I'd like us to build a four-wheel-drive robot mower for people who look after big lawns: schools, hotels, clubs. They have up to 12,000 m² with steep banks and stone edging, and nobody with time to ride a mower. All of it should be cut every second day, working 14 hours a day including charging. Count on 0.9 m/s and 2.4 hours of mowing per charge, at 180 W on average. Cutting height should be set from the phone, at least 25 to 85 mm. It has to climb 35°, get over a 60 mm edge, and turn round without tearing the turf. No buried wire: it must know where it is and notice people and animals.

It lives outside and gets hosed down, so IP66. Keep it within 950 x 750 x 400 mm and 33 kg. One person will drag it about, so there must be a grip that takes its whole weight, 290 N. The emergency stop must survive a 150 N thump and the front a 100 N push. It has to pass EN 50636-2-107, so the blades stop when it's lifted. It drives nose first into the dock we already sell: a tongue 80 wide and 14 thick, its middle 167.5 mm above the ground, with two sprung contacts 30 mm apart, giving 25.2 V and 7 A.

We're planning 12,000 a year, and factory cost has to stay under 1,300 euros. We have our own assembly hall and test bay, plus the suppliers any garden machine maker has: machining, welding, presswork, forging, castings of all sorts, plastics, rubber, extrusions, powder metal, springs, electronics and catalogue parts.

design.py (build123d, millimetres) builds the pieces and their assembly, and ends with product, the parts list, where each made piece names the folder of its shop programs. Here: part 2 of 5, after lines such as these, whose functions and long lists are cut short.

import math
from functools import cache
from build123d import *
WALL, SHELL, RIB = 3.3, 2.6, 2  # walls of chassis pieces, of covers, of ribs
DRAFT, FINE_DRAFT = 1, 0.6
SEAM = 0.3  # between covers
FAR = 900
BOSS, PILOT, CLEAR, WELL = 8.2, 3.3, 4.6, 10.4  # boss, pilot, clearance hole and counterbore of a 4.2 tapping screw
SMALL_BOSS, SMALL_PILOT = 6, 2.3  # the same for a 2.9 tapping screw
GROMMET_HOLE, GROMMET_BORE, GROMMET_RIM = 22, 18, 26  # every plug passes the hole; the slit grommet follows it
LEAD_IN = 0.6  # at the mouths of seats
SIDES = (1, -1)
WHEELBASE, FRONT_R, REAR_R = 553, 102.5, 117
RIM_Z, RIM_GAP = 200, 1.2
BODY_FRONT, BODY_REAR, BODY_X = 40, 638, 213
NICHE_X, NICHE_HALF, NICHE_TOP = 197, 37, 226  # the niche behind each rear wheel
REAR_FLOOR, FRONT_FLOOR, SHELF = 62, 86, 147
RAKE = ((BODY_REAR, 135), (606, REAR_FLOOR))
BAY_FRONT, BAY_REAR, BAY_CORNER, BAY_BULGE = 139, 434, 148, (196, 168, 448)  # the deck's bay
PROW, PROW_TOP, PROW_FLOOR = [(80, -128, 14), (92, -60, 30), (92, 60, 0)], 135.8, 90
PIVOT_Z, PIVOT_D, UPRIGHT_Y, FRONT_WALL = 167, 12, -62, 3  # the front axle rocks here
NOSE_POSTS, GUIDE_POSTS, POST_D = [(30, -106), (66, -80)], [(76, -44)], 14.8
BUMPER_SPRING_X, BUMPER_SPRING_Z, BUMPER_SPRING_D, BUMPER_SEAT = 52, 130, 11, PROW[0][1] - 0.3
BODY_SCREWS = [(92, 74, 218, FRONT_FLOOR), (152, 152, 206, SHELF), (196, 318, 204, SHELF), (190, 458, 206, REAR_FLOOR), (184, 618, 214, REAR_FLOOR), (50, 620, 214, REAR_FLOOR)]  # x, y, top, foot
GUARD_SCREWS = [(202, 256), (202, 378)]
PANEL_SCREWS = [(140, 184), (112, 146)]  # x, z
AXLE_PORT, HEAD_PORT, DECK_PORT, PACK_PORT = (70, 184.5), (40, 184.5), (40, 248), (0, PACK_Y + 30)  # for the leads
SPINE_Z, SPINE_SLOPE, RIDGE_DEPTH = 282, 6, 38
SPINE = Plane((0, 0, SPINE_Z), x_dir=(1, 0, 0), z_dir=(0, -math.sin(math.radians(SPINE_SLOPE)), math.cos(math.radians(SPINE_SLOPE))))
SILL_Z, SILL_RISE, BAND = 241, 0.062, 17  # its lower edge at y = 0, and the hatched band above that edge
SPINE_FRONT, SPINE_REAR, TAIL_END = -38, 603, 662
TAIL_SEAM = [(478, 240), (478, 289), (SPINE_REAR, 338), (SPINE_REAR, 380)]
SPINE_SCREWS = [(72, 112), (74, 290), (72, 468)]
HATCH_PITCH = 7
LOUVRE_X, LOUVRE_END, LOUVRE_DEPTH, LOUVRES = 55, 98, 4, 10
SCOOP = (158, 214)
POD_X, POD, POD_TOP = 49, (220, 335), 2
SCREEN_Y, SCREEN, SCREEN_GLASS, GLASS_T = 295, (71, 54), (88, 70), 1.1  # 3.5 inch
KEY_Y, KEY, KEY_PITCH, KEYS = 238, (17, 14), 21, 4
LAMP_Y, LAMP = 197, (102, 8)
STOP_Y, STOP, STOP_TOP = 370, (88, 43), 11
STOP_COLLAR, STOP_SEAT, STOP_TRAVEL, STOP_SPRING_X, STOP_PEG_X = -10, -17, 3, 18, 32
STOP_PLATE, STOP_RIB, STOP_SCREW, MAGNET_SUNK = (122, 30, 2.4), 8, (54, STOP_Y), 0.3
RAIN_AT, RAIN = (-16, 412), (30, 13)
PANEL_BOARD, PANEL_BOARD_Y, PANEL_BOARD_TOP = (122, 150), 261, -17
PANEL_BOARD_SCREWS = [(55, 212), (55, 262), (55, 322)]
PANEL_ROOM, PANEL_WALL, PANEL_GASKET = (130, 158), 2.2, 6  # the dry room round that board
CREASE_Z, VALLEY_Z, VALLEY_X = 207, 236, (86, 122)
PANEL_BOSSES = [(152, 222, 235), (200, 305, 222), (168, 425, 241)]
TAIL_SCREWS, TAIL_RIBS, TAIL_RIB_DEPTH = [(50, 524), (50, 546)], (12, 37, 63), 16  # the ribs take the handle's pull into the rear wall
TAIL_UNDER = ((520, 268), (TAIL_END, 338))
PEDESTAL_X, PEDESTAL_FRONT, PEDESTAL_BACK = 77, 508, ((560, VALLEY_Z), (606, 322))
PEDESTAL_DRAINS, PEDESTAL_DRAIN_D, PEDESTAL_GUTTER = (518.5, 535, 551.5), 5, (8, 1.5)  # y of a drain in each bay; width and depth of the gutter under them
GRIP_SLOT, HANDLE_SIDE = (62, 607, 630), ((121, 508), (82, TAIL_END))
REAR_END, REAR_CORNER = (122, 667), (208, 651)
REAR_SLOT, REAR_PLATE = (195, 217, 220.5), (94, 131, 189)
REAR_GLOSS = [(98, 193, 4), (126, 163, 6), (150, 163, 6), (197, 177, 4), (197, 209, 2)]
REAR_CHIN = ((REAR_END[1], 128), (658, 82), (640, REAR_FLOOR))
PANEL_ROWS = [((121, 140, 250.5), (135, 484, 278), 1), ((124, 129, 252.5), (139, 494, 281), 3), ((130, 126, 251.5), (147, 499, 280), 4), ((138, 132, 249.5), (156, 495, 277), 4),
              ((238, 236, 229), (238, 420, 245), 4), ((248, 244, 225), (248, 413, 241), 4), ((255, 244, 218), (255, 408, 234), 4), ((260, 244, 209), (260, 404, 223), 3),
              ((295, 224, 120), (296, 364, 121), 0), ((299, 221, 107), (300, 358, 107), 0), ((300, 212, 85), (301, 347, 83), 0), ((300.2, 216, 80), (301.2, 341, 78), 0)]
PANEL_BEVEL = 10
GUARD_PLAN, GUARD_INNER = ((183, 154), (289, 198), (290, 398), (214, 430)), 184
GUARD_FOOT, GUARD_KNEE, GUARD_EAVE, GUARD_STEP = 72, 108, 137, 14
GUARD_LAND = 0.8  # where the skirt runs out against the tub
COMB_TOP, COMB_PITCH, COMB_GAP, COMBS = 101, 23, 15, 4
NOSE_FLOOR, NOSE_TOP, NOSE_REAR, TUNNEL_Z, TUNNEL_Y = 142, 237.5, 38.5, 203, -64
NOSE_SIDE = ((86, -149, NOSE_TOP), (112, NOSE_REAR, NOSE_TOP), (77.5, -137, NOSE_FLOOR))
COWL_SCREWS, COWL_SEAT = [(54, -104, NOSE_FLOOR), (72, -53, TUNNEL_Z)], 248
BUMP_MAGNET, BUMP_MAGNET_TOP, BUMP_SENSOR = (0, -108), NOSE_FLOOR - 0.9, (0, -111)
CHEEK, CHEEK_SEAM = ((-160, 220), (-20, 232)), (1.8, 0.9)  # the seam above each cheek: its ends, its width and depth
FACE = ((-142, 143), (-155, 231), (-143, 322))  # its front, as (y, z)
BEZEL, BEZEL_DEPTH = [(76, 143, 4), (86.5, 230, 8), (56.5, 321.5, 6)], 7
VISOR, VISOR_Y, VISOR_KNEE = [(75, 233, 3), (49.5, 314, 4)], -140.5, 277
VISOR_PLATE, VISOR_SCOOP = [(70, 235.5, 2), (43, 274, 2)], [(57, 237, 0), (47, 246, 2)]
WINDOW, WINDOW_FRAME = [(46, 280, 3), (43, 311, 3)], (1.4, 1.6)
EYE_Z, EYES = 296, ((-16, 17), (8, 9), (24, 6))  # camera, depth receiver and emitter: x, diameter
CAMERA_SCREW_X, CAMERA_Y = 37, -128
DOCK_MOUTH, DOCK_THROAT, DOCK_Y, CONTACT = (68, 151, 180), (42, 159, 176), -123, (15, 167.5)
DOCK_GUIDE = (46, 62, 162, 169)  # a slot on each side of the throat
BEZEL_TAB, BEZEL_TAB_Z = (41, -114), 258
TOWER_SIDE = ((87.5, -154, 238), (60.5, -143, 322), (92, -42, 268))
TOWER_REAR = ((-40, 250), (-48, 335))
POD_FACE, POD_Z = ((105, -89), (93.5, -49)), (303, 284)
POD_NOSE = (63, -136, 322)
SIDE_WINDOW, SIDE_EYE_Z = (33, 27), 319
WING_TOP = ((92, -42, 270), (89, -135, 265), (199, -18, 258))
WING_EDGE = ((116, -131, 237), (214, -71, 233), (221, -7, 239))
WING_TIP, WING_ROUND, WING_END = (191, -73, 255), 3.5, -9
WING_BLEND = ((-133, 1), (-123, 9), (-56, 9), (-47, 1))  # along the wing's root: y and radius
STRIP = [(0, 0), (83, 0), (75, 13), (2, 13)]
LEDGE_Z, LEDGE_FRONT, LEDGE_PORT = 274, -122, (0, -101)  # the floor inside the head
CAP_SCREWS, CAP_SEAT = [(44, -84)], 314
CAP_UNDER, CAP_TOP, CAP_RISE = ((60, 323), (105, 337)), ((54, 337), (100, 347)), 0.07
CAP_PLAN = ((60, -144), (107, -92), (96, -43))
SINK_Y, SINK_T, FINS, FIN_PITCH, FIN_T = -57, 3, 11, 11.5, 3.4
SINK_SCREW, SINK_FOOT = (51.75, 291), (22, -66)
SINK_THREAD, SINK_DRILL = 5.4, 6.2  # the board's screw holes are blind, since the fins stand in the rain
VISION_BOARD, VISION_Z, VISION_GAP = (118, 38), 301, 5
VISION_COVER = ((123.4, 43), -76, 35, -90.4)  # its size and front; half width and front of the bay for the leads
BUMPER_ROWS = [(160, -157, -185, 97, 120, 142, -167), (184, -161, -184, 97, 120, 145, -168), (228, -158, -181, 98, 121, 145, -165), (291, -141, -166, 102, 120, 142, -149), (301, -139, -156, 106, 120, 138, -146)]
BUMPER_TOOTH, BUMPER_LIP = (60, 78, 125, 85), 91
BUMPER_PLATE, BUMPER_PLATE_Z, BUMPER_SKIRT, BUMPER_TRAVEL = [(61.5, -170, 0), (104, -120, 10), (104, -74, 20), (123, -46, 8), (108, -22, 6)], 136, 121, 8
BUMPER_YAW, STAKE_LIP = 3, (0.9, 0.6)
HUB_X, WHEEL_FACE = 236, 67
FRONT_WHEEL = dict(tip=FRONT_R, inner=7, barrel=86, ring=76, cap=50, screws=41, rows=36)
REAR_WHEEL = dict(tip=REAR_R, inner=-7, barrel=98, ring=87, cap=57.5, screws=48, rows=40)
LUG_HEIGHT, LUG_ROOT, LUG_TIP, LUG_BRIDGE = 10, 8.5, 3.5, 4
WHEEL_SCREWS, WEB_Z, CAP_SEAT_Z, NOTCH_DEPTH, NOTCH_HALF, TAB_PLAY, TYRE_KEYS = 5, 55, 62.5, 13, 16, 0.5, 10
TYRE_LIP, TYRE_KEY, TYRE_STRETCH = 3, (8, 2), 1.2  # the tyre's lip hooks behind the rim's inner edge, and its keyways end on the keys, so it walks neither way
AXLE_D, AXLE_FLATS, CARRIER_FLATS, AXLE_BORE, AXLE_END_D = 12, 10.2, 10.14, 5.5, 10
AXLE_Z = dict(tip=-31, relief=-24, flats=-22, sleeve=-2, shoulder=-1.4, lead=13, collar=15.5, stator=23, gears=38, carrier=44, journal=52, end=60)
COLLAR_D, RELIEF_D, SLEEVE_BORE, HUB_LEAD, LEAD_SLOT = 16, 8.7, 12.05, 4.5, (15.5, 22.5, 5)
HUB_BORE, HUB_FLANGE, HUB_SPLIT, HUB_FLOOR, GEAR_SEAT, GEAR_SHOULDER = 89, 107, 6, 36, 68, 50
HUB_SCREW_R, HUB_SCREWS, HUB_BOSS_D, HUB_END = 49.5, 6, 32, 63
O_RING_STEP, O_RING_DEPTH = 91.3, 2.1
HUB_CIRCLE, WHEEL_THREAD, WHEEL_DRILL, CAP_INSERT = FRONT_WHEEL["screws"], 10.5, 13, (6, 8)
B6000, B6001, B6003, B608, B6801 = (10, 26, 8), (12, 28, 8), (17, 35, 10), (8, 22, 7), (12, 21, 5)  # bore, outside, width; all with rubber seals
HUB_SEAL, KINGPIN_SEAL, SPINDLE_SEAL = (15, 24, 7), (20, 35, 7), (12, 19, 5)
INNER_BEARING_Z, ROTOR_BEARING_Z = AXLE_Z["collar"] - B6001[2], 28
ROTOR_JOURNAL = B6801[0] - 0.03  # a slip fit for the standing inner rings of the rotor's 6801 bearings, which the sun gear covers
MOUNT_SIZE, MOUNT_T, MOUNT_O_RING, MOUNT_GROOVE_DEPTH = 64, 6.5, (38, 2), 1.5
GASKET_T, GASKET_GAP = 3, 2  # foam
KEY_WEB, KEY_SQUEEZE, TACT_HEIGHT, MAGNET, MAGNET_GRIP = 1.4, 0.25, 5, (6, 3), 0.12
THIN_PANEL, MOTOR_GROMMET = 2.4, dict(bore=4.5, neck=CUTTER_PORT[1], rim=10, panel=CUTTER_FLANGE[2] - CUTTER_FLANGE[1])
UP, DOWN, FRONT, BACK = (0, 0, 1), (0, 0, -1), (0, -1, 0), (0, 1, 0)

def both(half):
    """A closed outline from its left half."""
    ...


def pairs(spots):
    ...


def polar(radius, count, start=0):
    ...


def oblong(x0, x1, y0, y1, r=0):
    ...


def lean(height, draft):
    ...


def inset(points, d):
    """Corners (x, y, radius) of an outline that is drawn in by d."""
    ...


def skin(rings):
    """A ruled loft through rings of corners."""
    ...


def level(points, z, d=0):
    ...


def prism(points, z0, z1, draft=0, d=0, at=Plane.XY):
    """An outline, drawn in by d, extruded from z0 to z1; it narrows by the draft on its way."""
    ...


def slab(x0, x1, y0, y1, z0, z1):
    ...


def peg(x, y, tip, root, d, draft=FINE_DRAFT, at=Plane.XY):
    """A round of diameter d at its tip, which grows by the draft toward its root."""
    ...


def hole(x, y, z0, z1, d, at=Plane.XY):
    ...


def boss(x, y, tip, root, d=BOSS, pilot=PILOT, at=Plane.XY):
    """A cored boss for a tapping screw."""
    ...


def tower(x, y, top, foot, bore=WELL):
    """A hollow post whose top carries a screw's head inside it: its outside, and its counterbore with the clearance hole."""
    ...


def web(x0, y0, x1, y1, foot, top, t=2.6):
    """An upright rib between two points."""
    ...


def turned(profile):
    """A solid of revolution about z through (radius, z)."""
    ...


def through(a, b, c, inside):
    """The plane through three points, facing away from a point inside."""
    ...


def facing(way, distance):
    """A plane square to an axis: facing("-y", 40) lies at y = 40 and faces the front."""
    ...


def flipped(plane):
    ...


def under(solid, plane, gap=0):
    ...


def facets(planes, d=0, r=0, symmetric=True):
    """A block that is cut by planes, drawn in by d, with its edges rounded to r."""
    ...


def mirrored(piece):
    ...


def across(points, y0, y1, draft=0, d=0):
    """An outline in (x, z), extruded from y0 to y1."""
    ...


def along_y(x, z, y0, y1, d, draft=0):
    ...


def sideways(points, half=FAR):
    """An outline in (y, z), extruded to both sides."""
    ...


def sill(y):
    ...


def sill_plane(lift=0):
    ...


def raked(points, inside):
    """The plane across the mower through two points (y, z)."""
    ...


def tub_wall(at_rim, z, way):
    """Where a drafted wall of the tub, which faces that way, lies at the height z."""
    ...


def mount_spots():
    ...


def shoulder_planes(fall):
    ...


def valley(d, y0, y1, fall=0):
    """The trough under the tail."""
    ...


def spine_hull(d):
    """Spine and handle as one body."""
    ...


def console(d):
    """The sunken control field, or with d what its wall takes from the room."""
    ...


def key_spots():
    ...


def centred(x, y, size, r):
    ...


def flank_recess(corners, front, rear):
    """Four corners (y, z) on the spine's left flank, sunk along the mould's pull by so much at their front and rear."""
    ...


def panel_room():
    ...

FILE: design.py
def make_spine():
    """Built on its own top face, SPINE."""
    local = lambda shape: SPINE.location.inverse() * shape
    louvre = both([(LOUVRE_X, -120, 0), (LOUVRE_X, LOUVRE_END, 4)])
    pod = oblong(-POD_X, POD_X, *POD, 9)
    stop = centred(0, STOP_Y, STOP, 8)
    with BuildPart() as spine:
        add(local(spine_hull(0)).cut(console(0), prism(louvre, -LOUVRE_DEPTH, 5, -8)) + prism(pod, POD_TOP, -5, -30, 2))
        room = local(spine_hull(SHELL)).cut(console(SHELL), prism(louvre, -LOUVRE_DEPTH - SHELL, 5, -8, -2.3)) + prism(pod, POD_TOP - SHELL, -9, -30, 3.5)
        bosses = [boss(x, y, -RIDGE_DEPTH, 0) for x, y in pairs(SPINE_SCREWS)] + [boss(x, y, PANEL_BOARD_TOP, 0, SMALL_BOSS, SMALL_PILOT) for x, y in pairs(PANEL_BOARD_SCREWS)]
        bosses += [boss(x, y, STOP_SEAT, 0) for x, y in pairs([STOP_SCREW])]
        wall = prism(panel_room(), 0, GASKET_GAP - RIDGE_DEPTH, 0.5) - prism(panel_room(), 1, -RIDGE_DEPTH, -0.5, PANEL_WALL)
        add(room.cut(*bosses, wall, prism(stop, STOP_COLLAR, 0, -DRAFT, -RIB - 0.6)), mode=Mode.SUBTRACT)
        pitch = 2 * LOUVRE_X / (LOUVRES + 1)
        add([prism(oblong(x - 1.6, x + 1.6, -100, LOUVRE_END + 1), -LOUVRE_DEPTH - 0.5, -0.2, 2) for x in (pitch * (k + 1) - LOUVRE_X for k in range(LOUVRES))])
        # openings for the controls
        add([prism(stop, STOP_COLLAR - 1, 5, 0, -0.3), prism(centred(0, SCREEN_Y, SCREEN, 1), -3, 5), prism(centred(0, SCREEN_Y, SCREEN_GLASS, 5), POD_TOP - GLASS_T, 5, d=-0.2),
             prism(centred(0, LAMP_Y, LAMP, 2), -4, 5, d=-0.1), prism(centred(*RAIN_AT, RAIN, 2), -9, 5, d=-0.1), *(prism(centred(x, y, KEY, 3), -3, 5, d=-0.3) for x, y in key_spots())], mode=Mode.SUBTRACT)
        # the flanks: a groove above the hatched band, and the scoop of the sounder with its slots
        lines = [[(y - 9, sill(y) - 3), (y - 6.6, sill(y) - 3), (y + 2.4, sill(y) + BAND - 1.5), (y, sill(y) + BAND - 1.5)] for y in range(SPINE_FRONT + 16, TAIL_SEAM[0][0] - 5, HATCH_PITCH)]
        groove = [(-60, sill(-60) + BAND), (490, sill(490) + BAND), (490, sill(490) + BAND + 1.4), (-60, sill(-60) + BAND + 1.4)]
        scoop = [(SCOOP[0] - 2, 270), (SCOOP[1] - 14, 273), (SCOOP[1] + 6, 296), (SCOOP[0] + 17, 292)]
        details = [flank_recess(cut, 1.1, 1.1) for cut in (*lines, groove)] + [flank_recess(scoop, 2.3, 0.1)]
        add(details + [cut.mirror(Plane.YZ) for cut in details], mode=Mode.SUBTRACT)
        add([prism(oblong(s * (84 + 4.2 * k), s * (87 + 4.2 * k), SCOOP[0] + 15 - 4.4 * k, SCOOP[0] + 20 - 4.4 * k), -34, 0) for k in range(4) for s in SIDES], mode=Mode.SUBTRACT)
        # its edges: on the upper body, against the handle, against the cowl
        add(local(sideways([*TAIL_SEAM, (FAR, 380), (FAR, 100), (TAIL_SEAM[0][0], 100)], 200)), mode=Mode.SUBTRACT)
        add(local(facets([sill_plane(0.1)])), mode=Mode.SUBTRACT)
        add([local(slab(-200, 200, -200, SPINE_FRONT, 0, 400)), *(local(facets([plane], -1, symmetric=False)) for plane in (wing_planes()[3], flipped(wing_planes()[3])))], mode=Mode.SUBTRACT)
    return spine.part


def pedestal(d):
    inside = (0, 540, 280)
    side = through((PEDESTAL_X - 3, 0, VALLEY_Z), (PEDESTAL_X - 3, 1, VALLEY_Z), (PEDESTAL_X, 0, 340), inside)
    front = raked(((PEDESTAL_FRONT + 1, VALLEY_Z), (PEDESTAL_FRONT, 300)), inside)
    return facets([side, front, raked(PEDESTAL_BACK, inside), raked((PEDESTAL_BACK[1], (PEDESTAL_BACK[1][0] + 0.3, 350)), inside), facing("-z", VALLEY_Z), facing("+z", 420)], d, 6)


def handle_hull(d):
    (x0, y0), (x1, y1) = HANDLE_SIDE
    return spine_hull(d) & facets([through((x0, y0, 270), (x1, y1, 340), (x0 - 2, y0, 340), (0, 600, 300))], d)


def make_tail_handle():
    spine_side = sideways([(-200, 100), (TAIL_SEAM[0][0], 100), *TAIL_SEAM[1:], (-200, TAIL_SEAM[-1][1])], 200).moved(Pos(0, SEAM, 0))
    slot = oblong(-GRIP_SLOT[0], GRIP_SLOT[0], *GRIP_SLOT[1:], 7)
    with BuildPart() as handle:
        frame = handle_hull(0) - handle_hull(WALL).cut(prism(slot, 310, 360, -DRAFT, -RIB))
        add(frame.cut(prism(slot, 365, 300, -DRAFT, 0.6), spine_side, facets([raked(TAIL_UNDER, (0, 700, 0))]), slab(-200, 200, 0, TAIL_UNDER[0][0] + 20, 0, sill(TAIL_UNDER[0][0]) + 0.2)))
        add(pedestal(0) & spine_hull(SHELL + 0.2).fuse(slab(-100, 100, SPINE_REAR + SEAM, 700, 0, 400) & spine_hull(0.5)))
        add(prism(oblong(-130, 130, PEDESTAL_FRONT + 1.5, PEDESTAL_FRONT + 5), 345, sill(TAIL_UNDER[0][0]) + 0.2, 0.5) & spine_hull(SHELL + 0.2).fuse(handle_hull(1) - spine_side))
        add(pedestal(WALL).cut(*(boss(x, y, VALLEY_Z + 17, VALLEY_Z) for x, y in pairs(TAIL_SCREWS)), *(web(-PEDESTAL_X, y, PEDESTAL_X, y, VALLEY_Z, VALLEY_Z + TAIL_RIB_DEPTH) for _, y in TAIL_SCREWS)), mode=Mode.SUBTRACT)
        add([peg(x, y, VALLEY_Z - 1, VALLEY_Z + 18, PILOT, -0.5) for x, y in pairs(TAIL_SCREWS)], mode=Mode.SUBTRACT)
        # rain that comes in by the seam leaves under the foot
        wide, deep = PEDESTAL_GUTTER
        add(prism(oblong(-wide / 2, wide / 2, PEDESTAL_FRONT, SPINE_REAR), VALLEY_Z, VALLEY_Z + deep, 10), mode=Mode.SUBTRACT)
        add([peg(0, y, VALLEY_Z + deep, VALLEY_Z + WALL + 1, PEDESTAL_DRAIN_D, DRAFT) for y in PEDESTAL_DRAINS], mode=Mode.SUBTRACT)
    return handle.part


def rear_hull(d):
    inside = (0, 600, 150)
    (xe, ye), (xc, yc) = REAR_END, REAR_CORNER
    knee, chin, foot = REAR_CHIN
    planes = [facing("+y", ye), through((xe, ye, 0), (xe, ye, 1), (xc, yc, 0), inside), raked((knee, chin), inside), raked((chin, foot), inside),
              through((xe, ye, 160), (xc + 4, yc, 174), (100, *chin), inside), through((100, *chin), (95, *foot), (xc, 626, 88), inside),
              through((BODY_X - 0.5, BODY_REAR, RIM_Z), (BODY_X - 1.9, BODY_REAR, REAR_FLOOR), (BODY_X - 1.2, ye, RIM_Z), inside),
              raked(((RAKE[1][0], REAR_FLOOR), (ye, REAR_FLOOR + 1.5)), inside), *(p.offset(-0.8) for p in shoulder_planes(-0.03)), facing("-y", 560)]
    return facets(planes, d) - valley(d, 600, 700, 0.02)


def make_rear_panel():
    outer = rear_hull(0)
    sunk = lambda cuts, depth: [cut - outer.moved(Pos(0, -depth, 0)) for cut in cuts]
    (top, z_top), (low, z_low) = RAKE
    with BuildPart() as panel:
        add(outer)
        add(rear_hull(SHELL).cut(*(boss(x, z, -tub_wall(BODY_REAR, z, 1), -700, at=Plane.XZ) for x, z in pairs(PANEL_SCREWS))), mode=Mode.SUBTRACT)
        add(sideways([(500, 300), (BODY_REAR, 300), (BODY_REAR, RIM_Z), (tub_wall(BODY_REAR, z_top, 1), z_top - 1.8), (low - 4.2, z_low - 10), (500, z_low - 10)], 300), mode=Mode.SUBTRACT)
        add([across(oblong(x - 8, x + 8, 50, 112), y + 8, 590, -DRAFT) for x, y, *_ in pairs(BODY_SCREWS) if y > low], mode=Mode.SUBTRACT)  # the driver's way to the rear body screws
        add(sunk([across(both(REAR_GLOSS), 640, 680, -DRAFT)], 1.3), mode=Mode.SUBTRACT)
        add(across(oblong(-REAR_SLOT[0], REAR_SLOT[0], *REAR_SLOT[1:], 1), 647, 680), mode=Mode.SUBTRACT)
        add(across(oblong(-REAR_PLATE[0], REAR_PLATE[0], *REAR_PLATE[1:], 3), REAR_END[1] - 1, REAR_END[1] + 1, 10))
        add(sunk([across([(x + 14, REAR_FLOOR + 3), (x + 16.6, REAR_FLOOR + 3), (x + 2.6, REAR_CHIN[1][1] - 1), (x, REAR_CHIN[1][1] - 1)], 610, 680) for x in range(-200, 190, HATCH_PITCH)], 0.7), mode=Mode.SUBTRACT)
    return panel.part


def panel_sheet():
    """The side panel's skin."""
    rings = []
    for k, (front, rear, curl) in enumerate(PANEL_ROWS):
        front, rear = Vector(front), Vector(rear)
        before, after = (Vector(PANEL_ROWS[j][0]) + Vector(PANEL_ROWS[j][1]) for j in (max(k - 1, 0), min(k + 1, len(PANEL_ROWS) - 1)))
        way = (rear - front).normalized()
        down = way.cross(after - before).normalized()
        down = down if down.X + down.Z < 0 else -down
        a, b = front + way * PANEL_BEVEL, rear - way * PANEL_BEVEL
        rings.append([front + down * (curl + 1.4), a, b, rear + down * (curl + 1.4), rear + down * (curl + WALL), b + down * WALL, a + down * WALL, front + down * (curl + WALL)])
    return skin([[tuple(p) for p in r] for r in rings])


@cache
def make_side_panel_left():
    with BuildPart() as panel:
        add(panel_sheet())
        add([(boss(x, y, z, 290) - panel_sheet().moved(Pos(0, 0, 1.5))).solids().sort_by(Axis.Z)[0] for x, y, z in PANEL_BOSSES])
    return panel.part


def make_side_panel_right():
    return mirrored(make_side_panel_left())


def guard_hull(d):
    """Skirt, chamfer and sloping top on each of the three outer sides."""
    inside, planes = (230, 300, 90), [facing("+z", SHELF), facing("-z", 40), facing("-x", 100)]
    for a, b, run in zip(GUARD_PLAN, GUARD_PLAN[1:], (34, 44, 20)):
        a, b = Vector(a), Vector(b)
        inward = Vector(a.Y - b.Y, b.X - a.X).normalized()
        steps = [(0, GUARD_FOOT), (1.5, GUARD_KNEE), (GUARD_STEP, GUARD_EAVE), (GUARD_STEP + run, SHELF)]
        planes += [through(a + inward * s0 + Vector(0, 0, z0), b + inward * s0 + Vector(0, 0, z0), a + inward * s1 + Vector(0, 0, z1), inside) for (s0, z0), (s1, z1) in zip(steps, steps[1:])]
    return facets(planes, d, 7, symmetric=False)


@cache
def make_guard_left():
    corner, front = Vector(GUARD_PLAN[1]), (Vector(GUARD_PLAN[0]) - Vector(GUARD_PLAN[1])).normalized()
    edge = Plane(corner, x_dir=front, z_dir=(-front.Y, front.X, 0))  # on the front skirt: x runs inward along it, y down
    outer = guard_hull(0)
    with BuildPart() as guard:
        add(outer)
        add([guard_hull(WALL), slab(0, FAR, 0, FAR, 0, GUARD_FOOT), slab(0, GUARD_INNER, 0, FAR, 0, FAR), slab(0, FAR, BAY_REAR - SEAM, FAR, 0, FAR)], mode=Mode.SUBTRACT)
        land = under(guard_hull(WALL), facing("-y", BAY_REAR - SEAM - GUARD_LAND)).faces().sort_by(Axis.Y)[0]
        extrude(land, amount=GUARD_LAND + SEAM, dir=BACK, mode=Mode.SUBTRACT)
        up = math.copysign(1, edge.y_dir.Z)
        add([prism([(u - 1, up * 60, 0), (u + COMB_GAP + 1, up * 60, 0), (u + COMB_GAP - 1, up * COMB_TOP, 3), (u + 1, up * COMB_TOP, 3)], -9, 9, at=edge) for u in (20 + k * COMB_PITCH for k in range(COMBS))], mode=Mode.SUBTRACT)
        add([prism([(x, 150), (x + 2.6, 150), (x - 27.4, 250), (x - 30, 250)], GUARD_EAVE + 0.3, SHELF + 1) - outer.moved(Pos(0, 0, -0.8)) for x in range(216, 290, HATCH_PITCH - 1)], mode=Mode.SUBTRACT)
        add([hole(*BODY_SCREWS[2][:2], SHELF - 5, SHELF + 1, 12), *(hole(x, y, SHELF - 5, SHELF + 1, CLEAR) for x, y in GUARD_SCREWS)], mode=Mode.SUBTRACT)
    return guard.part


def make_guard_right():
    return mirrored(make_guard_left())


def face_planes(d=0):
    return [raked(FACE[k:k + 2], (0, 0, 230)).offset(-d) for k in (0, 1)]


def nose_hull(d):
    body = facets([through(*NOSE_SIDE, (0, 0, 200)), facing("-z", NOSE_FLOOR), facing("+z", 300), facing("-y", -200), facing("+y", 90)], d, 4)
    tunnel = [prism(oblong(-half, half, y, 120), TUNNEL_Z + d, 130, -DRAFT, -d) for half, y in ((200, TUNNEL_Y), (32, UPRIGHT_Y - 20))]
    return body.cut(*tunnel)

def cheek_seam():
    """On the left."""
    (front, rear), (wide, deep) = CHEEK, CHEEK_SEAM
    return prism([front, rear, (rear[0], rear[1] + wide), (front[0], front[1] + wide)], 60, 200, at=Plane.YZ) - facets([through(*NOSE_SIDE, (0, 0, 200))], deep)


def make_nose():
    towers = [tower(x, y, COWL_SEAT, foot) for x, y, foot in pairs(COWL_SCREWS)]
    with BuildPart() as nose:
        add(nose_hull(0) & facets(face_planes(BEZEL_DEPTH + 0.1)))
        add(nose_hull(SHELL), mode=Mode.SUBTRACT)
        add(sideways([(-200, NOSE_TOP), (-50, NOSE_TOP), (NOSE_REAR, sill(NOSE_REAR) - SEAM), (NOSE_REAR, 100), (FAR, 100), (FAR, 400), (-200, 400)], 200), mode=Mode.SUBTRACT)
        add([outer for outer, _ in towers] + [peg(x, y, NOSE_FLOOR + 16, NOSE_FLOOR + 1, BOSS) for x, y in pairs(NOSE_POSTS)])
        add([bore for _, bore in towers] + [peg(x, y, NOSE_FLOOR, NOSE_FLOOR + 17, PILOT, -0.5) for x, y in pairs(NOSE_POSTS)], mode=Mode.SUBTRACT)
        add([hole(x, y, NOSE_FLOOR, NOSE_FLOOR + WALL, 9) for x, y in pairs([BEZEL_TAB])], mode=Mode.SUBTRACT)
        add(prism(oblong(HEAD_PORT[0] - 12, HEAD_PORT[0] + 12, -4, NOSE_REAR + 9, 6), TUNNEL_Z - 1, TUNNEL_Z + 4), mode=Mode.SUBTRACT)  # the leads' way to the tub
        add([cheek_seam(), cheek_seam().mirror(Plane.YZ)], mode=Mode.SUBTRACT)
    return nose.part


def visor(d):
    """The sunken field of the bezel, or with d what its wall takes from the room."""
    floor = sideways([(-200, 200), (FACE[1][0] + 1.5, 200), (FACE[1][0] + 1.5, VISOR[0][1]), (VISOR_Y, VISOR_KNEE), (VISOR_Y, 340), (-200, 340)], 120).moved(Pos(0, d, 0))
    return across(both(VISOR), -160, -130, 3, -d - 0.8) & floor


def dock_slot(d):
    rings = [[(x, y, z, r) for x, z, r in inset(oblong(-half, half, z0, z1, 3), -d)] for y, (half, z0, z1) in ((-152, DOCK_MOUTH), (-141, (DOCK_MOUTH[0] - 1, DOCK_MOUTH[1] + 0.5, DOCK_MOUTH[2] - 0.5)), (DOCK_Y + d, DOCK_THROAT))]
    return skin(rings)


def bezel_tab_holes():
    return [hole(x, y, BEZEL_TAB_Z - SHELL - 0.1, 400, CLEAR) for x, y in pairs([BEZEL_TAB])]


def make_bezel():
    front = facets(face_planes())
    with BuildPart() as bezel:
        add(across(both(BEZEL), -130, -160, DRAFT, -0.3) & front)
        add(across(both(BEZEL), -129, -160, DRAFT, RIB) & facets(face_planes(SHELL)), mode=Mode.SUBTRACT)
        add(facets(face_planes(BEZEL_DEPTH)), mode=Mode.SUBTRACT)
        add([visor(RIB + 0.2) & facets(face_planes(1)), dock_slot(RIB + 0.4) & facets(face_planes(1))])
        add([visor(0), dock_slot(0)], mode=Mode.SUBTRACT)
        add((across(both(VISOR_PLATE), -130, -160, DRAFT) - across(both(VISOR_SCOOP), -160, -130).moved(Pos(0, 0, -2))) & (visor(0.5) - visor(0).moved(Pos(0, -1.4, 0))))
        add(across(both(WINDOW), VISOR_Y + 0.5, VISOR_Y - WINDOW_FRAME[1], 3, -WINDOW_FRAME[0]) - across(both(WINDOW), VISOR_Y + 1, VISOR_Y - 3, -3, -0.1))
        add([across(oblong(*sorted(s * x for x in DOCK_GUIDE[:2]), *DOCK_GUIDE[2:], 2), -146, DOCK_Y + 4, DRAFT) for s in SIDES], mode=Mode.SUBTRACT)
        add([along_y(x, EYE_Z, -150, -130, d) for x, d in EYES] + [along_y(x, z, DOCK_Y - 1, DOCK_Y + 4, 4.3) for x, z in pairs([CONTACT])], mode=Mode.SUBTRACT)
        add([boss(s * CAMERA_SCREW_X, EYE_Z, -CAMERA_Y, -VISOR_Y - RIB, SMALL_BOSS, SMALL_PILOT, Plane.XZ) for s in SIDES])
        add([across(oblong(x - 7, x + 7, BEZEL_TAB_Z - SHELL, BEZEL_TAB_Z), y + 6, -152, -0.5, lean(10, 0.5)) - visor(1) for x, y in pairs([BEZEL_TAB])])  # tabs under the ledge
        add(bezel_tab_holes(), mode=Mode.SUBTRACT)
    return bezel.part


def wing_planes():
    """Top, front, tip, rear, lower edge."""
    inside, (a, b, c) = (140, -70, 250), WING_EDGE
    return [through(*WING_TOP, inside), through(a, b, WING_TIP, inside), through(b, c, WING_TOP[2], inside), through(c, WING_TOP[2], WING_TOP[0], inside), through(a, b, c, inside)]


def strip_plane():
    return Plane(WING_EDGE[0], x_dir=Vector(WING_EDGE[1]) - Vector(WING_EDGE[0]), z_dir=wing_planes()[1].z_dir)


def pod_plane():
    """On the side window of the left pod."""
    a, b = (Vector(*p, SIDE_EYE_Z) for p in POD_FACE)
    return Plane((a + b) / 2, x_dir=b - a, z_dir=(b.Y - a.Y, a.X - b.X, -lean((b - a).length, DRAFT)))


def vee(profile, rise=0, lift=0):
    """All that lies above a trough through (x, z)."""
    (x0, z0), (x1, z1) = profile
    section = both([(x0, z0 + lift), (x0 + 2 * (x1 - x0), z0 + 2 * (z1 - z0) + lift), (x0 + 2 * (x1 - x0), 420)])
    return skin([[(x, y, z + rise * (y + 90)) for x, z in section] for y in (-200, 20)])


def wing_blend():
    """The cove between the left wing and the tower. It runs out at both ends."""
    side, top = through(*TOWER_SIDE, (0, -100, 290)).offset(-0.05), wing_planes()[0].offset(-0.05)
    root = side.intersect(top)
    way = root.direction * math.copysign(1, root.direction.Y)
    up, out = way.cross(side.z_dir), way.cross(top.z_dir)
    up, out = up * math.copysign(7, up.Z), out * math.copysign(7, out.X)
    corners = [(root.position + way * ((y - root.position.Y) / way.Y), r) for y, r in WING_BLEND]
    return skin([[(*(p + up), 0), (*p, r), (*(p + out), 0), (*(p - (up + out) / 8), 0)] for p, r in corners])


@cache
def cowl_hull(d):
    """Tower, pods and wings. The room in them is open at the front, the rear and the top."""
    inside, (a, b) = (0, -100, 290), POD_FACE
    ends = [face_planes()[1], raked(TOWER_REAR, inside)]
    tower_body = facets([through(*TOWER_SIDE, inside), facing("-z", 200), facing("+z", 360), *(p.offset(4 * d) for p in ends)], d)
    chin = through((*a, POD_Z[0]), (*b, POD_Z[0]), (76, -124, POD_Z[1]), inside)
    pods = facets([pod_plane(), through((*a, POD_Z[0]), (a[0] + 0.5, a[1] - 0.5, 340), POD_NOSE, inside), chin, facing("+z", 360), through((60, b[1] + 1.5, 284), (60, b[1] + 2.3, 335), (*b, 284), inside), facing("-y", POD_NOSE[1]), facing("-z", 270)], d)
    wing = facets([*wing_planes()[:4], facing("-z", 200), facing("-x", 62), facing("-y", -147)], d, WING_ROUND, symmetric=False)
    wings = [wing] if d else [wing, wing_blend()]
    return tower_body.fuse(pods, *wings, *(w.mirror(Plane.YZ) for w in wings))


def side_eye():
    """The window's seat and the lens hole in the left pod. Their edges are bevelled for a slide that leaves sideways."""
    return [prism(centred(0, 0, SIDE_WINDOW, 2), -GLASS_T, 1, -18, -0.2, pod_plane()), peg(0, 0, -SHELL - 0.3, 1, 14.8, 18, pod_plane())]


def neck_room():
    """Between the ledge and the tower's left wall. Its floor falls toward the rear, where its slide leaves."""
    return under(sideways([(LEDGE_FRONT - 1, LEDGE_Z), (60, LEDGE_Z - 1.8), (60, 332), (LEDGE_FRONT - 1, 332)], 110) & slab(56, FAR, -FAR, FAR, 0, FAR), through(*TOWER_SIDE, (0, -100, 290)), SHELL)


def make_cowl():
    edge = wing_planes()[4]
    towers = [tower(x, y, CAP_SEAT, LEDGE_Z - SHELL) for x, y in pairs(CAP_SCREWS)]
    notch = prism([(STRIP[0][0] - 1.5, -9), (STRIP[1][0] + 5.6, -9), *STRIP[2:]], -SHELL - 1, 1, d=-0.1, at=strip_plane())
    with BuildPart() as cowl:
        add(cowl_hull(0))
        add(cowl_hull(SHELL) - slab(-200, 200, LEDGE_FRONT, SINK_Y + 8, LEDGE_Z - SHELL, LEDGE_Z), mode=Mode.SUBTRACT)
        add([vee(CAP_UNDER), facets([Plane(edge.origin, z_dir=-edge.z_dir), facing("-x", 0)], symmetric=False), facets([flipped(Plane(edge.origin, z_dir=-edge.z_dir)), facing("+x", 0)], symmetric=False)], mode=Mode.SUBTRACT)
        add([cut for left in (notch, *side_eye(), neck_room() & slab(0, FAR, -FAR, SINK_Y + 9, 0, LEDGE_Z + 0.5), slab(190, 240, WING_END, 20, 200, 300)) for cut in (left, left.mirror(Plane.YZ))], mode=Mode.SUBTRACT)
        add([outer for outer, _ in towers] + [boss(x, y, COWL_SEAT, LEDGE_Z - SHELL) for x, y, _ in pairs(COWL_SCREWS)] + [peg(x, y, BEZEL_TAB_Z, LEDGE_Z - 1, BOSS) for x, y in pairs([BEZEL_TAB])])
        add([bore for _, bore in towers] + [peg(x, y, BEZEL_TAB_Z, LEDGE_Z + 1, PILOT, -0.5) for x, y in pairs([BEZEL_TAB])], mode=Mode.SUBTRACT)
        add([prism(centred(*LEDGE_PORT, (44, 24), 6), LEDGE_Z - 4, LEDGE_Z + 1), *(hole(x, y, LEDGE_Z - 4, LEDGE_Z + 1, 3.4) for x, y in pairs([SINK_FOOT]))], mode=Mode.SUBTRACT)
    return cowl.part


def cap_hull(d):
    inside, ((x0, y0), (x1, y1), (x2, y2)), (z0, z1) = (0, -90, 320), CAP_PLAN, (CAP_UNDER[0][1], CAP_UNDER[1][1])
    planes = [raked(((y0, z0), (y0 + 1, z0 + 9)), inside), raked(((y0, z0 + 3), (y0 + 22, z0 + 12)), inside), raked(((y2 - 3, z0), (y2 - 3.2, z0 + 14)), inside),
              through((x0 + 3, y0 + 2, z0), (x1, y1, z1), (x1 - 2, y1 + 1, z1 + 12), inside), through((x0, y0 + 3, z0 + 4), (x1, y1, z1 + 5), (x0 - 2, y0 + 22, z0 + 12), inside),
              through((x1, y1, z1), (x2, y2, z1), (x2 - 1, y2, z1 + 12), inside), through((x1, y1, z1 + 5), (x2, y2, z1 + 5), (x2 - 7, y2, z1 + 12), inside), facing("-z", 290), facing("+z", 380)]
    return facets(planes, d) - vee(CAP_TOP, CAP_RISE, -d)


def make_head_cap():
    with BuildPart() as cap:
        add(cap_hull(0) & vee(CAP_UNDER, lift=0.1))
        add(cap_hull(RIB + 0.2), mode=Mode.SUBTRACT)
        add([boss(x, y, CAP_SEAT, 345) - vee(CAP_TOP, CAP_RISE, -1.5) for x, y in pairs(CAP_SCREWS)])
    return cap.part


@cache
def make_light_strip_left():
    """Built on the wing's front face. The flange behind it is bonded to the wing."""
    with BuildPart() as strip:
        add(prism(STRIP, -SHELL, 0, DRAFT))
        add(prism([(STRIP[0][0] - 3, 2), (STRIP[1][0] + 2, 2), (STRIP[2][0] + 2, STRIP[2][1] + 3), (STRIP[3][0] - 3, STRIP[3][1] + 3)], -SHELL, -SHELL - 1.4, DRAFT))
    return strip.part


def make_light_strip_right():
    return mirrored(make_light_strip_left())


def sink_feet():
    return [across(oblong(x - 5, x + 5, LEDGE_Z, LEDGE_Z + 5.4), SINK_Y, y - 5, FINE_DRAFT) for x, y in pairs([SINK_FOOT])]


def make_heat_sink():
    """It closes the back of the head, and cools the vision processor."""
    low, high, seat = LEDGE_Z, CAP_UNDER[0][1] - SEAM, SINK_Y - SINK_T - VISION_GAP
    plate = both([(83, low, 2), (68, high, 3)])
    with BuildPart() as sink:
        add(across(plate, SINK_Y, SINK_Y - SINK_T, DRAFT))
        for x in ((k - (FINS - 1) / 2) * FIN_PITCH for k in range(FINS)):
            add(under(across(oblong(x - FIN_T / 2, x + FIN_T / 2, low + 1, high - 1), SINK_Y, SINK_Y + 17, 2), raked(TOWER_REAR, (0, -100, 290)), 1))
        add([along_y(x, z, seat, SINK_Y - 1, 6.4, 3) for x, z in pairs([SINK_SCREW])])
        add(across(centred(0, VISION_Z, (18, 18), 2), SINK_Y - 1, SINK_Y - SINK_T - VISION_GAP + 2.4, 5))  # pad on the processor
        add(sink_feet())
        add([along_y(x, z, seat, seat + SINK_THREAD, 3) + along_y(x, z, seat, seat + SINK_DRILL, 2.5) for x, z in pairs([SINK_SCREW])] + [hole(x, y, low - 1, low + 6, 3) for x, y in pairs([SINK_FOOT])], mode=Mode.SUBTRACT)
    return sink.part


def make_vision_cover():
    """Bonded to the heat sink, it keeps the vision board dry."""
    size, front, half, bay = VISION_COVER
    back, plan = SINK_Y - SINK_T, centred(0, VISION_Z, size, 4.5)
    body = lambda d, end: across(plan, back + d, front + d, FINE_DRAFT, d) + across(centred(0, VISION_Z, (2 * half, size[1] - 1), 4.5), front + 2 * RIB, bay + end, DRAFT, d)
    with BuildPart() as cover:
        add(body(0, 0))
        add([body(RIB, THIN_PANEL), along_y(0, VISION_Z, bay - 1, bay + 4, GROMMET_HOLE)], mode=Mode.SUBTRACT)
    return cover.part


def bumper_bar(inner):
    def section(x, rear, front, bottom, ridge, top, brow):
        if inner:
            corners = [(rear - 2.6, 70, 0), (rear - 3.4, top - WALL, 0), (brow + 1.4, top - WALL, 0), (front + 4, ridge - 0.6, 0), (front + 3.3, 70, 0)]
        else:
            corners = [(rear - 0.3, bottom + 6, 0), (rear, ridge, 0), (rear - 0.3, top, 2), (brow, top, 3), (front, ridge, 4), (front + 1.8, bottom, 0)]
        return [(x * (1 - (z - 97) / 20000), y, z, r) for y, z, r in corners]
    rows = BUMPER_ROWS[:-1] + [(BUMPER_ROWS[-1][0] - 2.4 * inner, *BUMPER_ROWS[-1][1:])]
    return skin([section(*row) for row in both(rows)[len(rows):] + rows])


def make_bumper(staked=True):
    top, (x0, x1, x2, low) = BUMPER_PLATE_Z + WALL, BUMPER_TOOTH
    front, bottom = BUMPER_ROWS[0][2], BUMPER_ROWS[0][3]
    plate = both(BUMPER_PLATE)
    with BuildPart() as bumper:
        add(bumper_bar(False))
        add(skin([level(plate, BUMPER_SKIRT), level(plate, top - 8, 0.3), level(plate, top, 5)]) - slab(-FAR, FAR, -FAR, BUMPER_ROWS[0][1] - 1.5, 0, FAR))
        room = skin([level(plate, bottom, SHELL - 0.4), level(plate, top - 9, SHELL + 0.3), level(plate, BUMPER_PLATE_Z, 6.6)])
        add(under(room, raked(((BUMPER_ROWS[0][1] - 0.8, bottom), (BUMPER_ROWS[0][1] - 0.3, top)), (0, 0, 120))), mode=Mode.SUBTRACT)
        add(bumper_bar(True), mode=Mode.SUBTRACT)
        add([skin([level(oblong(s * x0, s * x2, front + 1.8, front + 3.65), bottom + 0.5), level(oblong(s * (x0 + 0.5), s * x1, front + 1.95, front + 3.5), low)]) for s in SIDES])
        add(prism(oblong(-x0 - 1, x0 + 1, front + 2.1, front + 3.6), bottom + 0.5, BUMPER_LIP, 0.8))
        add([prism(oblong(x - 1, x + 1, BUMPER_ROWS[0][1] - 1, PROW[0][1] - BUMPER_TRAVEL - 1), BUMPER_PLATE_Z + 1, BUMPER_SPRING_Z - 4, FINE_DRAFT) for x, in pairs([(BUMPER_SPRING_X + s * (BUMPER_SPRING_D / 2 + 1.4),) for s in SIDES])])
        add([prism(oblong(x - 1, x + 1, y0, y1), top, NOSE_FLOOR - 0.2, 2) for x, y0, y1 in pairs([(16, -130, -92), (54, -130, -76)])])  # they run under the nose
        # it is open round the chassis, and slides on the guide posts; the slots ahead of these are wider, so that a knock at one end swings it
        add([prism(oblong(-50, 50, UPRIGHT_Y - 26, 20, 6), 100, 150), prism(oblong(-94.5, 94.5, -40, 20), 100, BUMPER_PLATE_Z, FINE_DRAFT)], mode=Mode.SUBTRACT)
        for x, y in pairs(NOSE_POSTS + GUIDE_POSTS):
            half = POST_D / 2 + 0.3 + lean(y - GUIDE_POSTS[0][1], BUMPER_YAW)
            add(prism(oblong(x - half, x + half, y - BUMPER_TRAVEL - POST_D / 2 - 0.1, y + POST_D / 2 + 0.1, POST_D / 2), 130, 150), mode=Mode.SUBTRACT)
        # the magnet's pocket; its rim is staked over the magnet with a hot tool
        (wide, high), d, floor = STAKE_LIP, MAGNET[0] + 0.2, BUMP_MAGNET_TOP - MAGNET[1]
        add(peg(*BUMP_MAGNET, BUMP_MAGNET_TOP + high, top - 1, d + 2 * RIB, 2))
        add(hole(*BUMP_MAGNET, floor, BUMP_MAGNET_TOP + high, d), mode=Mode.SUBTRACT)
        add(Pos(*BUMP_MAGNET) * (washer(d - 2 * wide, d, BUMP_MAGNET_TOP, BUMP_MAGNET_TOP + high) if staked else washer(d, d + 2 * wide, BUMP_MAGNET_TOP + high, BUMP_MAGNET_TOP + high + high * (d - wide) / (d + wide))))
    return bumper.part


def seat_r(bearing):
    """The radius of its seat, K7."""
    return bearing[1] / 2 - 0.005


def double_d(d, flats, z0, z1):
    """A round with two flats, which face y."""
    return hole(0, 0, z0, z1, d) & slab(-d, d, -flats / 2, flats / 2, z0, z1)


def flats_cut(d, flats, z0, z1):
    return [slab(-d, d, s * flats / 2, s * d, z0, z1) for s in SIDES]


def tyre_keys(barrel, low, depth, play=0):
    wide, high = TYRE_KEY
    key = skin([[(barrel - depth, -w, z), (barrel + h, -w, z), (barrel + h, w, z), (barrel - depth, w, z)] for z in (low, WEB_Z) for taper in [lean(z, FINE_DRAFT)] for w, h in [(wide / 2 + play - taper, high - taper)]])
    return [Rot(0, 0, k * 360 / TYRE_KEYS) * key for k in range(TYRE_KEYS)]


def tyre(tip, inner, barrel, rows, **_):
    base, width, middle = tip - LUG_HEIGHT, WHEEL_FACE - inner, (WHEEL_FACE + inner) / 2
    bore = barrel - TYRE_STRETCH

    def lug(z0, z1, height, flush=0):
        thin = LUG_ROOT + (LUG_TIP - LUG_ROOT) * height / LUG_HEIGHT
        return skin([[(x, s * t / 2, z) for s, z in ((1, z0 + cut), (1, z1 - cut), (-1, z1 - cut), (-1, z0 + cut))] for x, t, cut in ((base - 2, LUG_ROOT + 1, 0), (base + height - 0.05, thin, 0.15 * height))])

    row = lug(-0.17 * width, 0.25 * width, LUG_HEIGHT).fuse(lug(0.31 * width, 0.495 * width, LUG_HEIGHT - 1.5), lug(0.2 * width, 0.36 * width, LUG_BRIDGE))
    with BuildPart() as part:
        add(turned([(barrel - TYRE_LIP, inner), (base - 1.2, inner), (base, middle), (base - 1.2, WHEEL_FACE), (bore, WHEEL_FACE), (bore, inner + TYRE_LIP), (barrel - TYRE_LIP, inner + TYRE_LIP)]))
        add([Pos(0, 0, middle) * Rot(0, 0, k * 360 / rows) * Rot(180 * (k % 2), 0, 0) * row for k in range(rows)])
        add(tyre_keys(barrel, inner, TYRE_LIP + 1, 0.1), mode=Mode.SUBTRACT)
    return part.part


def rim(inner, barrel, ring, screws, **_):
    web, top, low = WEB_Z + WALL, WHEEL_FACE - 0.5, inner + TYRE_LIP
    with BuildPart() as part:
        with BuildSketch(Plane.XZ):
            Polygon((HUB_BOSS_D / 2 + 0.5, web), (ring + 0.6, web), (ring + 0.9, top), (barrel - 0.7, top), (barrel, low), (barrel - 2.9, low), (barrel - 3.7, top - SHELL), (ring + 3.3, top - SHELL), (ring + 3, WEB_Z), (HUB_BOSS_D / 2 + 0.5, WEB_Z), align=None)
        revolve(axis=Axis.Z)
        rib = skin([[(r0, -w, z), (barrel - 2, -w, z), (barrel - 2, w, z), (r0, w, z)] for z, w, r0 in ((top - 1, 1.1, ring + 1.5), (WEB_Z + 1, 1.0, ring + 1.5))]) + skin(
            [[(r0, -w, z), (barrel - 2, -w, z), (barrel - 2, w, z), (r0, w, z)] for z, w, r0 in ((WEB_Z + 1, 1.0, HUB_FLANGE / 2 + 2), (20, 0.65, barrel - 7))])
        add(tyre_keys(barrel, low, 1.5) + [Rot(0, 0, (k + 0.5) * 360 / TYRE_KEYS) * rib for k in range(TYRE_KEYS)])
        own = screws != HUB_CIRCLE  # the larger cap is screwed to the rim, and hides the rim's own screws
        if own:
            add([peg(x, y, web - CAP_INSERT[1] - 2, WEB_Z + 1, 12) for x, y in polar(screws, WHEEL_SCREWS)])
            add([hole(x, y, web - 20, web, CAP_INSERT[0]) for x, y in polar(screws, WHEEL_SCREWS)], mode=Mode.SUBTRACT)
        with Locations((0, 0, web)), PolarLocations(HUB_CIRCLE, WHEEL_SCREWS, own * 180 / WHEEL_SCREWS):
            Hole(2.75)
    return part.part


def notch_outline(ring, cap):
    r = ring - NOTCH_DEPTH
    return [(cap - 9, -NOTCH_HALF + 3), *((r * math.cos(a), r * math.sin(a)) for a in (k * NOTCH_HALF / 2 / r for k in (-2, -1, 0, 1, 2))), (cap - 9, NOTCH_HALF - 3)]


def trim_ring(ring, cap, **_):
    """Its five lobes reach under the cap."""
    web, t = WEB_Z + WALL, RIB
    notches = lambda d, draft: [Rot(0, 0, k * 360 / WHEEL_SCREWS) * prism(notch_outline(ring, cap), web - 1, WHEEL_FACE + 1, draft, -d) for k in range(WHEEL_SCREWS)]
    with BuildPart() as part:
        add(turned([(cap - 3, web), (ring, web), (ring, web + 1.6), (ring - 0.3, WHEEL_FACE - 0.6), (ring - 1, WHEEL_FACE), (ring - 8, WHEEL_FACE), (cap + 1.5, web + t + 1.5), (cap + 0.5, web + t), (cap - 3, web + t)]))
        add(turned([(cap + 3.5, web - 1), (ring - t, web - 1), (ring - t - 0.3, WHEEL_FACE - t), (ring - 7.6, WHEEL_FACE - t), (cap + 3.6, web + 1.8)]).cut(*notches(t, -4)), mode=Mode.SUBTRACT)
        add(notches(0, -4), mode=Mode.SUBTRACT)
    return part.part


def wheel_cap(ring, cap, screws, **_):
    """Its five tabs fill the ring's notches."""
    web, top, flat, tip = WEB_Z + WALL, WHEEL_FACE + 1, screws - 8, ring - NOTCH_DEPTH - TAB_PLAY
    tab = turned([(cap - 2, web + RIB), (tip, web + RIB), (tip, web + RIB + 1.6), (tip - 0.3, web + 5.6), (cap - 2, web + 5.6)]) & prism(notch_outline(ring, cap), web + 1, top, 2, 0.1)
    with BuildPart() as part:
        with BuildSketch(Plane.XZ):
            Polygon((0, top - 0.4), (18.6, top - 0.4), (19, top), (flat, top - 0.6), (cap - 1, web + 5.4), (cap - 0.2, web + 4.6), (cap, web + RIB + 1.6), (cap, web + RIB), (cap - 2.2, web + RIB), (cap - 2.4, web + 3.3),
                    (flat - 0.4, top - 2.9), (0, top - 2.6), align=None)
        revolve(axis=Axis.Z)
        add([Rot(0, 0, k * 360 / WHEEL_SCREWS) * tab for k in range(WHEEL_SCREWS)])
        add([peg(x, y, top - 2.2, CAP_SEAT_Z, 12.4, 3) + peg(x, y, web, CAP_SEAT_Z, 12.4, 2) for x, y in polar(screws, WHEEL_SCREWS)])
        add([peg(x, y, CAP_SEAT_Z, top + 1, 10, 2) + hole(x, y, web - 1, CAP_SEAT_Z, 5.5) for x, y in polar(screws, WHEEL_SCREWS)], mode=Mode.SUBTRACT)
    return part.part


def make_front_tyre():
    return tyre(**FRONT_WHEEL)


def make_rear_tyre():
    return tyre(**REAR_WHEEL)


def make_front_rim():
    return rim(**FRONT_WHEEL)


def make_rear_rim():
    return rim(**REAR_WHEEL)


def make_front_ring():
    return trim_ring(**FRONT_WHEEL)


def make_rear_ring():
    return trim_ring(**REAR_WHEEL)


def make_front_cap():
    return wheel_cap(**FRONT_WHEEL)


def make_rear_cap():
    return wheel_cap(**REAR_WHEEL)


def wheel_bosses():
    return polar(HUB_CIRCLE, WHEEL_SCREWS)


def hub_shell_bore():
    """The turned inside, from the mouth down, as (radius, z)."""
    seat, end = AXLE_Z["journal"], AXLE_Z["end"]
    return [(O_RING_STEP / 2 + 0.4, HUB_SPLIT), (O_RING_STEP / 2, HUB_SPLIT + 0.4), (O_RING_STEP / 2, HUB_SPLIT + O_RING_DEPTH), (HUB_BORE / 2, HUB_SPLIT + O_RING_DEPTH), (HUB_BORE / 2, HUB_FLOOR),
            (GEAR_SEAT / 2 + 0.5, HUB_FLOOR), (GEAR_SEAT / 2, HUB_FLOOR + 0.5), (GEAR_SEAT / 2, GEAR_SHOULDER), (GEAR_SEAT / 2 - 3, GEAR_SHOULDER), (GEAR_SEAT / 2 - 3, seat),
            (seat_r(B6000) + 0.5, seat), (seat_r(B6000), seat + 0.5), (seat_r(B6000), end), (seat_r(B6000) - 2, end)]


def make_hub_shell():
    end = AXLE_Z["end"]
    with BuildPart() as shell:
        with BuildSketch(Plane.XZ):
            Polygon(*hub_shell_bore(), (seat_r(B6000) - 2.5, end + 0.8), (0, end + 0.8), (0, HUB_END), (HUB_BOSS_D / 2 - 0.3, HUB_END), (HUB_BOSS_D / 2, WEB_Z), (GEAR_SEAT / 2 + 2.2, WEB_Z), (GEAR_SEAT / 2 + 2.6, HUB_FLOOR + 2.8),
                    (HUB_BORE / 2 + 2.3, HUB_FLOOR + 2.8), (HUB_BORE / 2 + 3, HUB_SPLIT + 5.5), (HUB_FLANGE / 2 - 0.2, HUB_SPLIT + 5.5), (HUB_FLANGE / 2, HUB_SPLIT), align=None)
        revolve(axis=Axis.Z)
        add([peg(x, y, WEB_Z, HUB_FLOOR + 4, 9, 1.5) + peg(x, y, HUB_FLOOR + 2, HUB_FLOOR + 4, 9.4, 6) for x, y in wheel_bosses()])
        add([Rot(0, 0, k * 360 / WHEEL_SCREWS) * prism(oblong(GEAR_SEAT / 2 + 1, HUB_CIRCLE, -4, 4), WEB_Z, HUB_FLOOR + 2, -1.5) for k in range(WHEEL_SCREWS)])
        add([hole(x, y, WEB_Z, WEB_Z - WHEEL_THREAD, 5) + hole(x, y, WEB_Z, WEB_Z - WHEEL_DRILL, 4.2) for x, y in wheel_bosses()], mode=Mode.SUBTRACT)
        add([hole(x, y, HUB_SPLIT - 1, HUB_SPLIT + 6, 3) for x, y in polar(HUB_SCREW_R, HUB_SCREWS, 15)], mode=Mode.SUBTRACT)
    return shell.part


def hub_cover_bore():
    top = AXLE_Z["collar"]
    return [(seat_r(B6001) + 0.5, top), (seat_r(B6001), top - 0.5), (seat_r(B6001), INNER_BEARING_Z), (HUB_SEAL[1] / 2, INNER_BEARING_Z), (HUB_SEAL[1] / 2, LEAD_IN), (HUB_SEAL[1] / 2 + LEAD_IN, 0)]


def make_hub_cover():
    spigot, back = HUB_BORE / 2 - 0.03, HUB_SPLIT - WALL
    with BuildPart() as cover:
        with BuildSketch(Plane.XZ):
            Polygon(*hub_cover_bore(), (14.6, 0), (15, back), (HUB_FLANGE / 2 - 0.2, back), (HUB_FLANGE / 2, HUB_SPLIT), (spigot, HUB_SPLIT), (spigot, HUB_SPLIT + 3.8), (spigot - 0.7, HUB_SPLIT + 4.5),
                    (spigot - 2.8, HUB_SPLIT + 4.5), (spigot - 3.2, HUB_SPLIT), (17.3, HUB_SPLIT), (17, AXLE_Z["collar"]), align=None)
        revolve(axis=Axis.Z)
        add([Rot(0, 0, 45 + k * 360 / HUB_SCREWS) * prism(oblong(13, 48, -1.2, 1.2), back + 0.5, 1, 3) for k in range(HUB_SCREWS)])
        add([hole(x, y, 0, HUB_SPLIT + 1, 3.4) for x, y in polar(HUB_SCREW_R, HUB_SCREWS, 15)], mode=Mode.SUBTRACT)
    return cover.part


def axle_profile():
    z, r, slip, small, relief = AXLE_Z, AXLE_D / 2, ROTOR_JOURNAL / 2, AXLE_END_D / 2, RELIEF_D / 2
    return [(small - 0.7, z["tip"]), (small, z["tip"] + 0.7), (small, z["relief"]), (relief, z["relief"]), (relief, z["flats"]), (r - 0.5, z["flats"]), (r, z["flats"] + 0.5), (r, z["collar"]), (COLLAR_D / 2, z["collar"]),
            (COLLAR_D / 2, z["stator"]), (r, z["stator"]), (r, ROTOR_BEARING_Z - 0.2), (slip, ROTOR_BEARING_Z), (slip, z["journal"] - 0.3), (slip - 0.3, z["journal"]), (small, z["journal"]), (small, z["end"] - 0.5), (small - 0.5, z["end"])]


def make_wheel_axle():
    """M10 x 1 at its inner end, for a nut tightened to 14 N m. The motor's lead comes through the bore and leaves by the slot."""
    z, (slot0, slot1, slot) = AXLE_Z, LEAD_SLOT
    with BuildPart() as axle:
        with BuildSketch(Plane.XZ):
            Polygon((AXLE_BORE / 2, z["tip"]), *axle_profile(), (0, z["end"]), (0, slot1), (AXLE_BORE / 2, slot1 - 1), align=None)
        revolve(axis=Axis.Z)
        add(flats_cut(AXLE_D, AXLE_FLATS, z["flats"] - 1, z["shoulder"]) + [Rot(0, 0, a) * cut for a in (0, 90) for cut in flats_cut(AXLE_D, CARRIER_FLATS, z["carrier"], z["journal"] + 1)], mode=Mode.SUBTRACT)
        with BuildSketch(Plane.XZ):
            with Locations((0, (slot0 + slot1) / 2)):
                SlotOverall(slot1 - slot0, slot, rotation=90)
        extrude(amount=-COLLAR_D, mode=Mode.SUBTRACT)
    return axle.part


def sleeve_profile():
    r, low = HUB_SEAL[0] / 2, AXLE_Z["sleeve"]
    return [(r, low), (r, INNER_BEARING_Z - 1), (r - 0.4, INNER_BEARING_Z)]


def make_axle_sleeve():
    """The seal runs on it, and the axle's nut clamps the inner bearing through it."""
    with BuildPart() as sleeve:
        add(lathe_piece(sleeve_profile()))
        add(hole(0, 0, AXLE_Z["sleeve"], INNER_BEARING_Z, SLEEVE_BORE), mode=Mode.SUBTRACT)
    return sleeve.part

def mount_wall():
    """The mount's back, and the O-ring's groove in it, lean with the tub's wall."""
    return Plane((0, 0, tub_wall(NICHE_X, REAR_R, 1) - HUB_X), z_dir=(0, math.sin(math.radians(FINE_DRAFT)), -math.cos(math.radians(FINE_DRAFT))))


def make_motor_mount():
    wall, seat, nose = mount_wall(), AXLE_Z["flats"] - 0.2, AXLE_Z["sleeve"]
    back = wall.origin.Z
    groove = MOUNT_O_RING[0] / 2 + MOUNT_O_RING[1] / 2
    with BuildPart() as mount:
        add(under(prism(centred(0, 0, (MOUNT_SIZE, MOUNT_SIZE), 8), back - 1, back + MOUNT_T - 1, 2), wall))
        add(turned([(0, back + 1), (18.6, back + 1), (17.5, seat + 3), (11.5, seat + 3.5), (10, nose), (0, nose)]))
        add([peg(y - WHEELBASE, z - REAR_R, back + 11, back + 2, 10, 2) for y, z in mount_spots()])
        add([peg(0, 0, seat, back - 1, 28, 2), double_d(AXLE_D + 0.1, AXLE_FLATS + 0.1, seat - 1, nose + 1), *(hole(y - WHEELBASE, z - REAR_R, back - 1, back + 12, 5) for y, z in mount_spots())], mode=Mode.SUBTRACT)
        add(wall.location * turned([(groove - 1.5, 1), (groove + 1.5, 1), (groove + 1.3, -MOUNT_GROOVE_DEPTH), (groove - 1.3, -MOUNT_GROOVE_DEPTH)]), mode=Mode.SUBTRACT)
    return mount.part
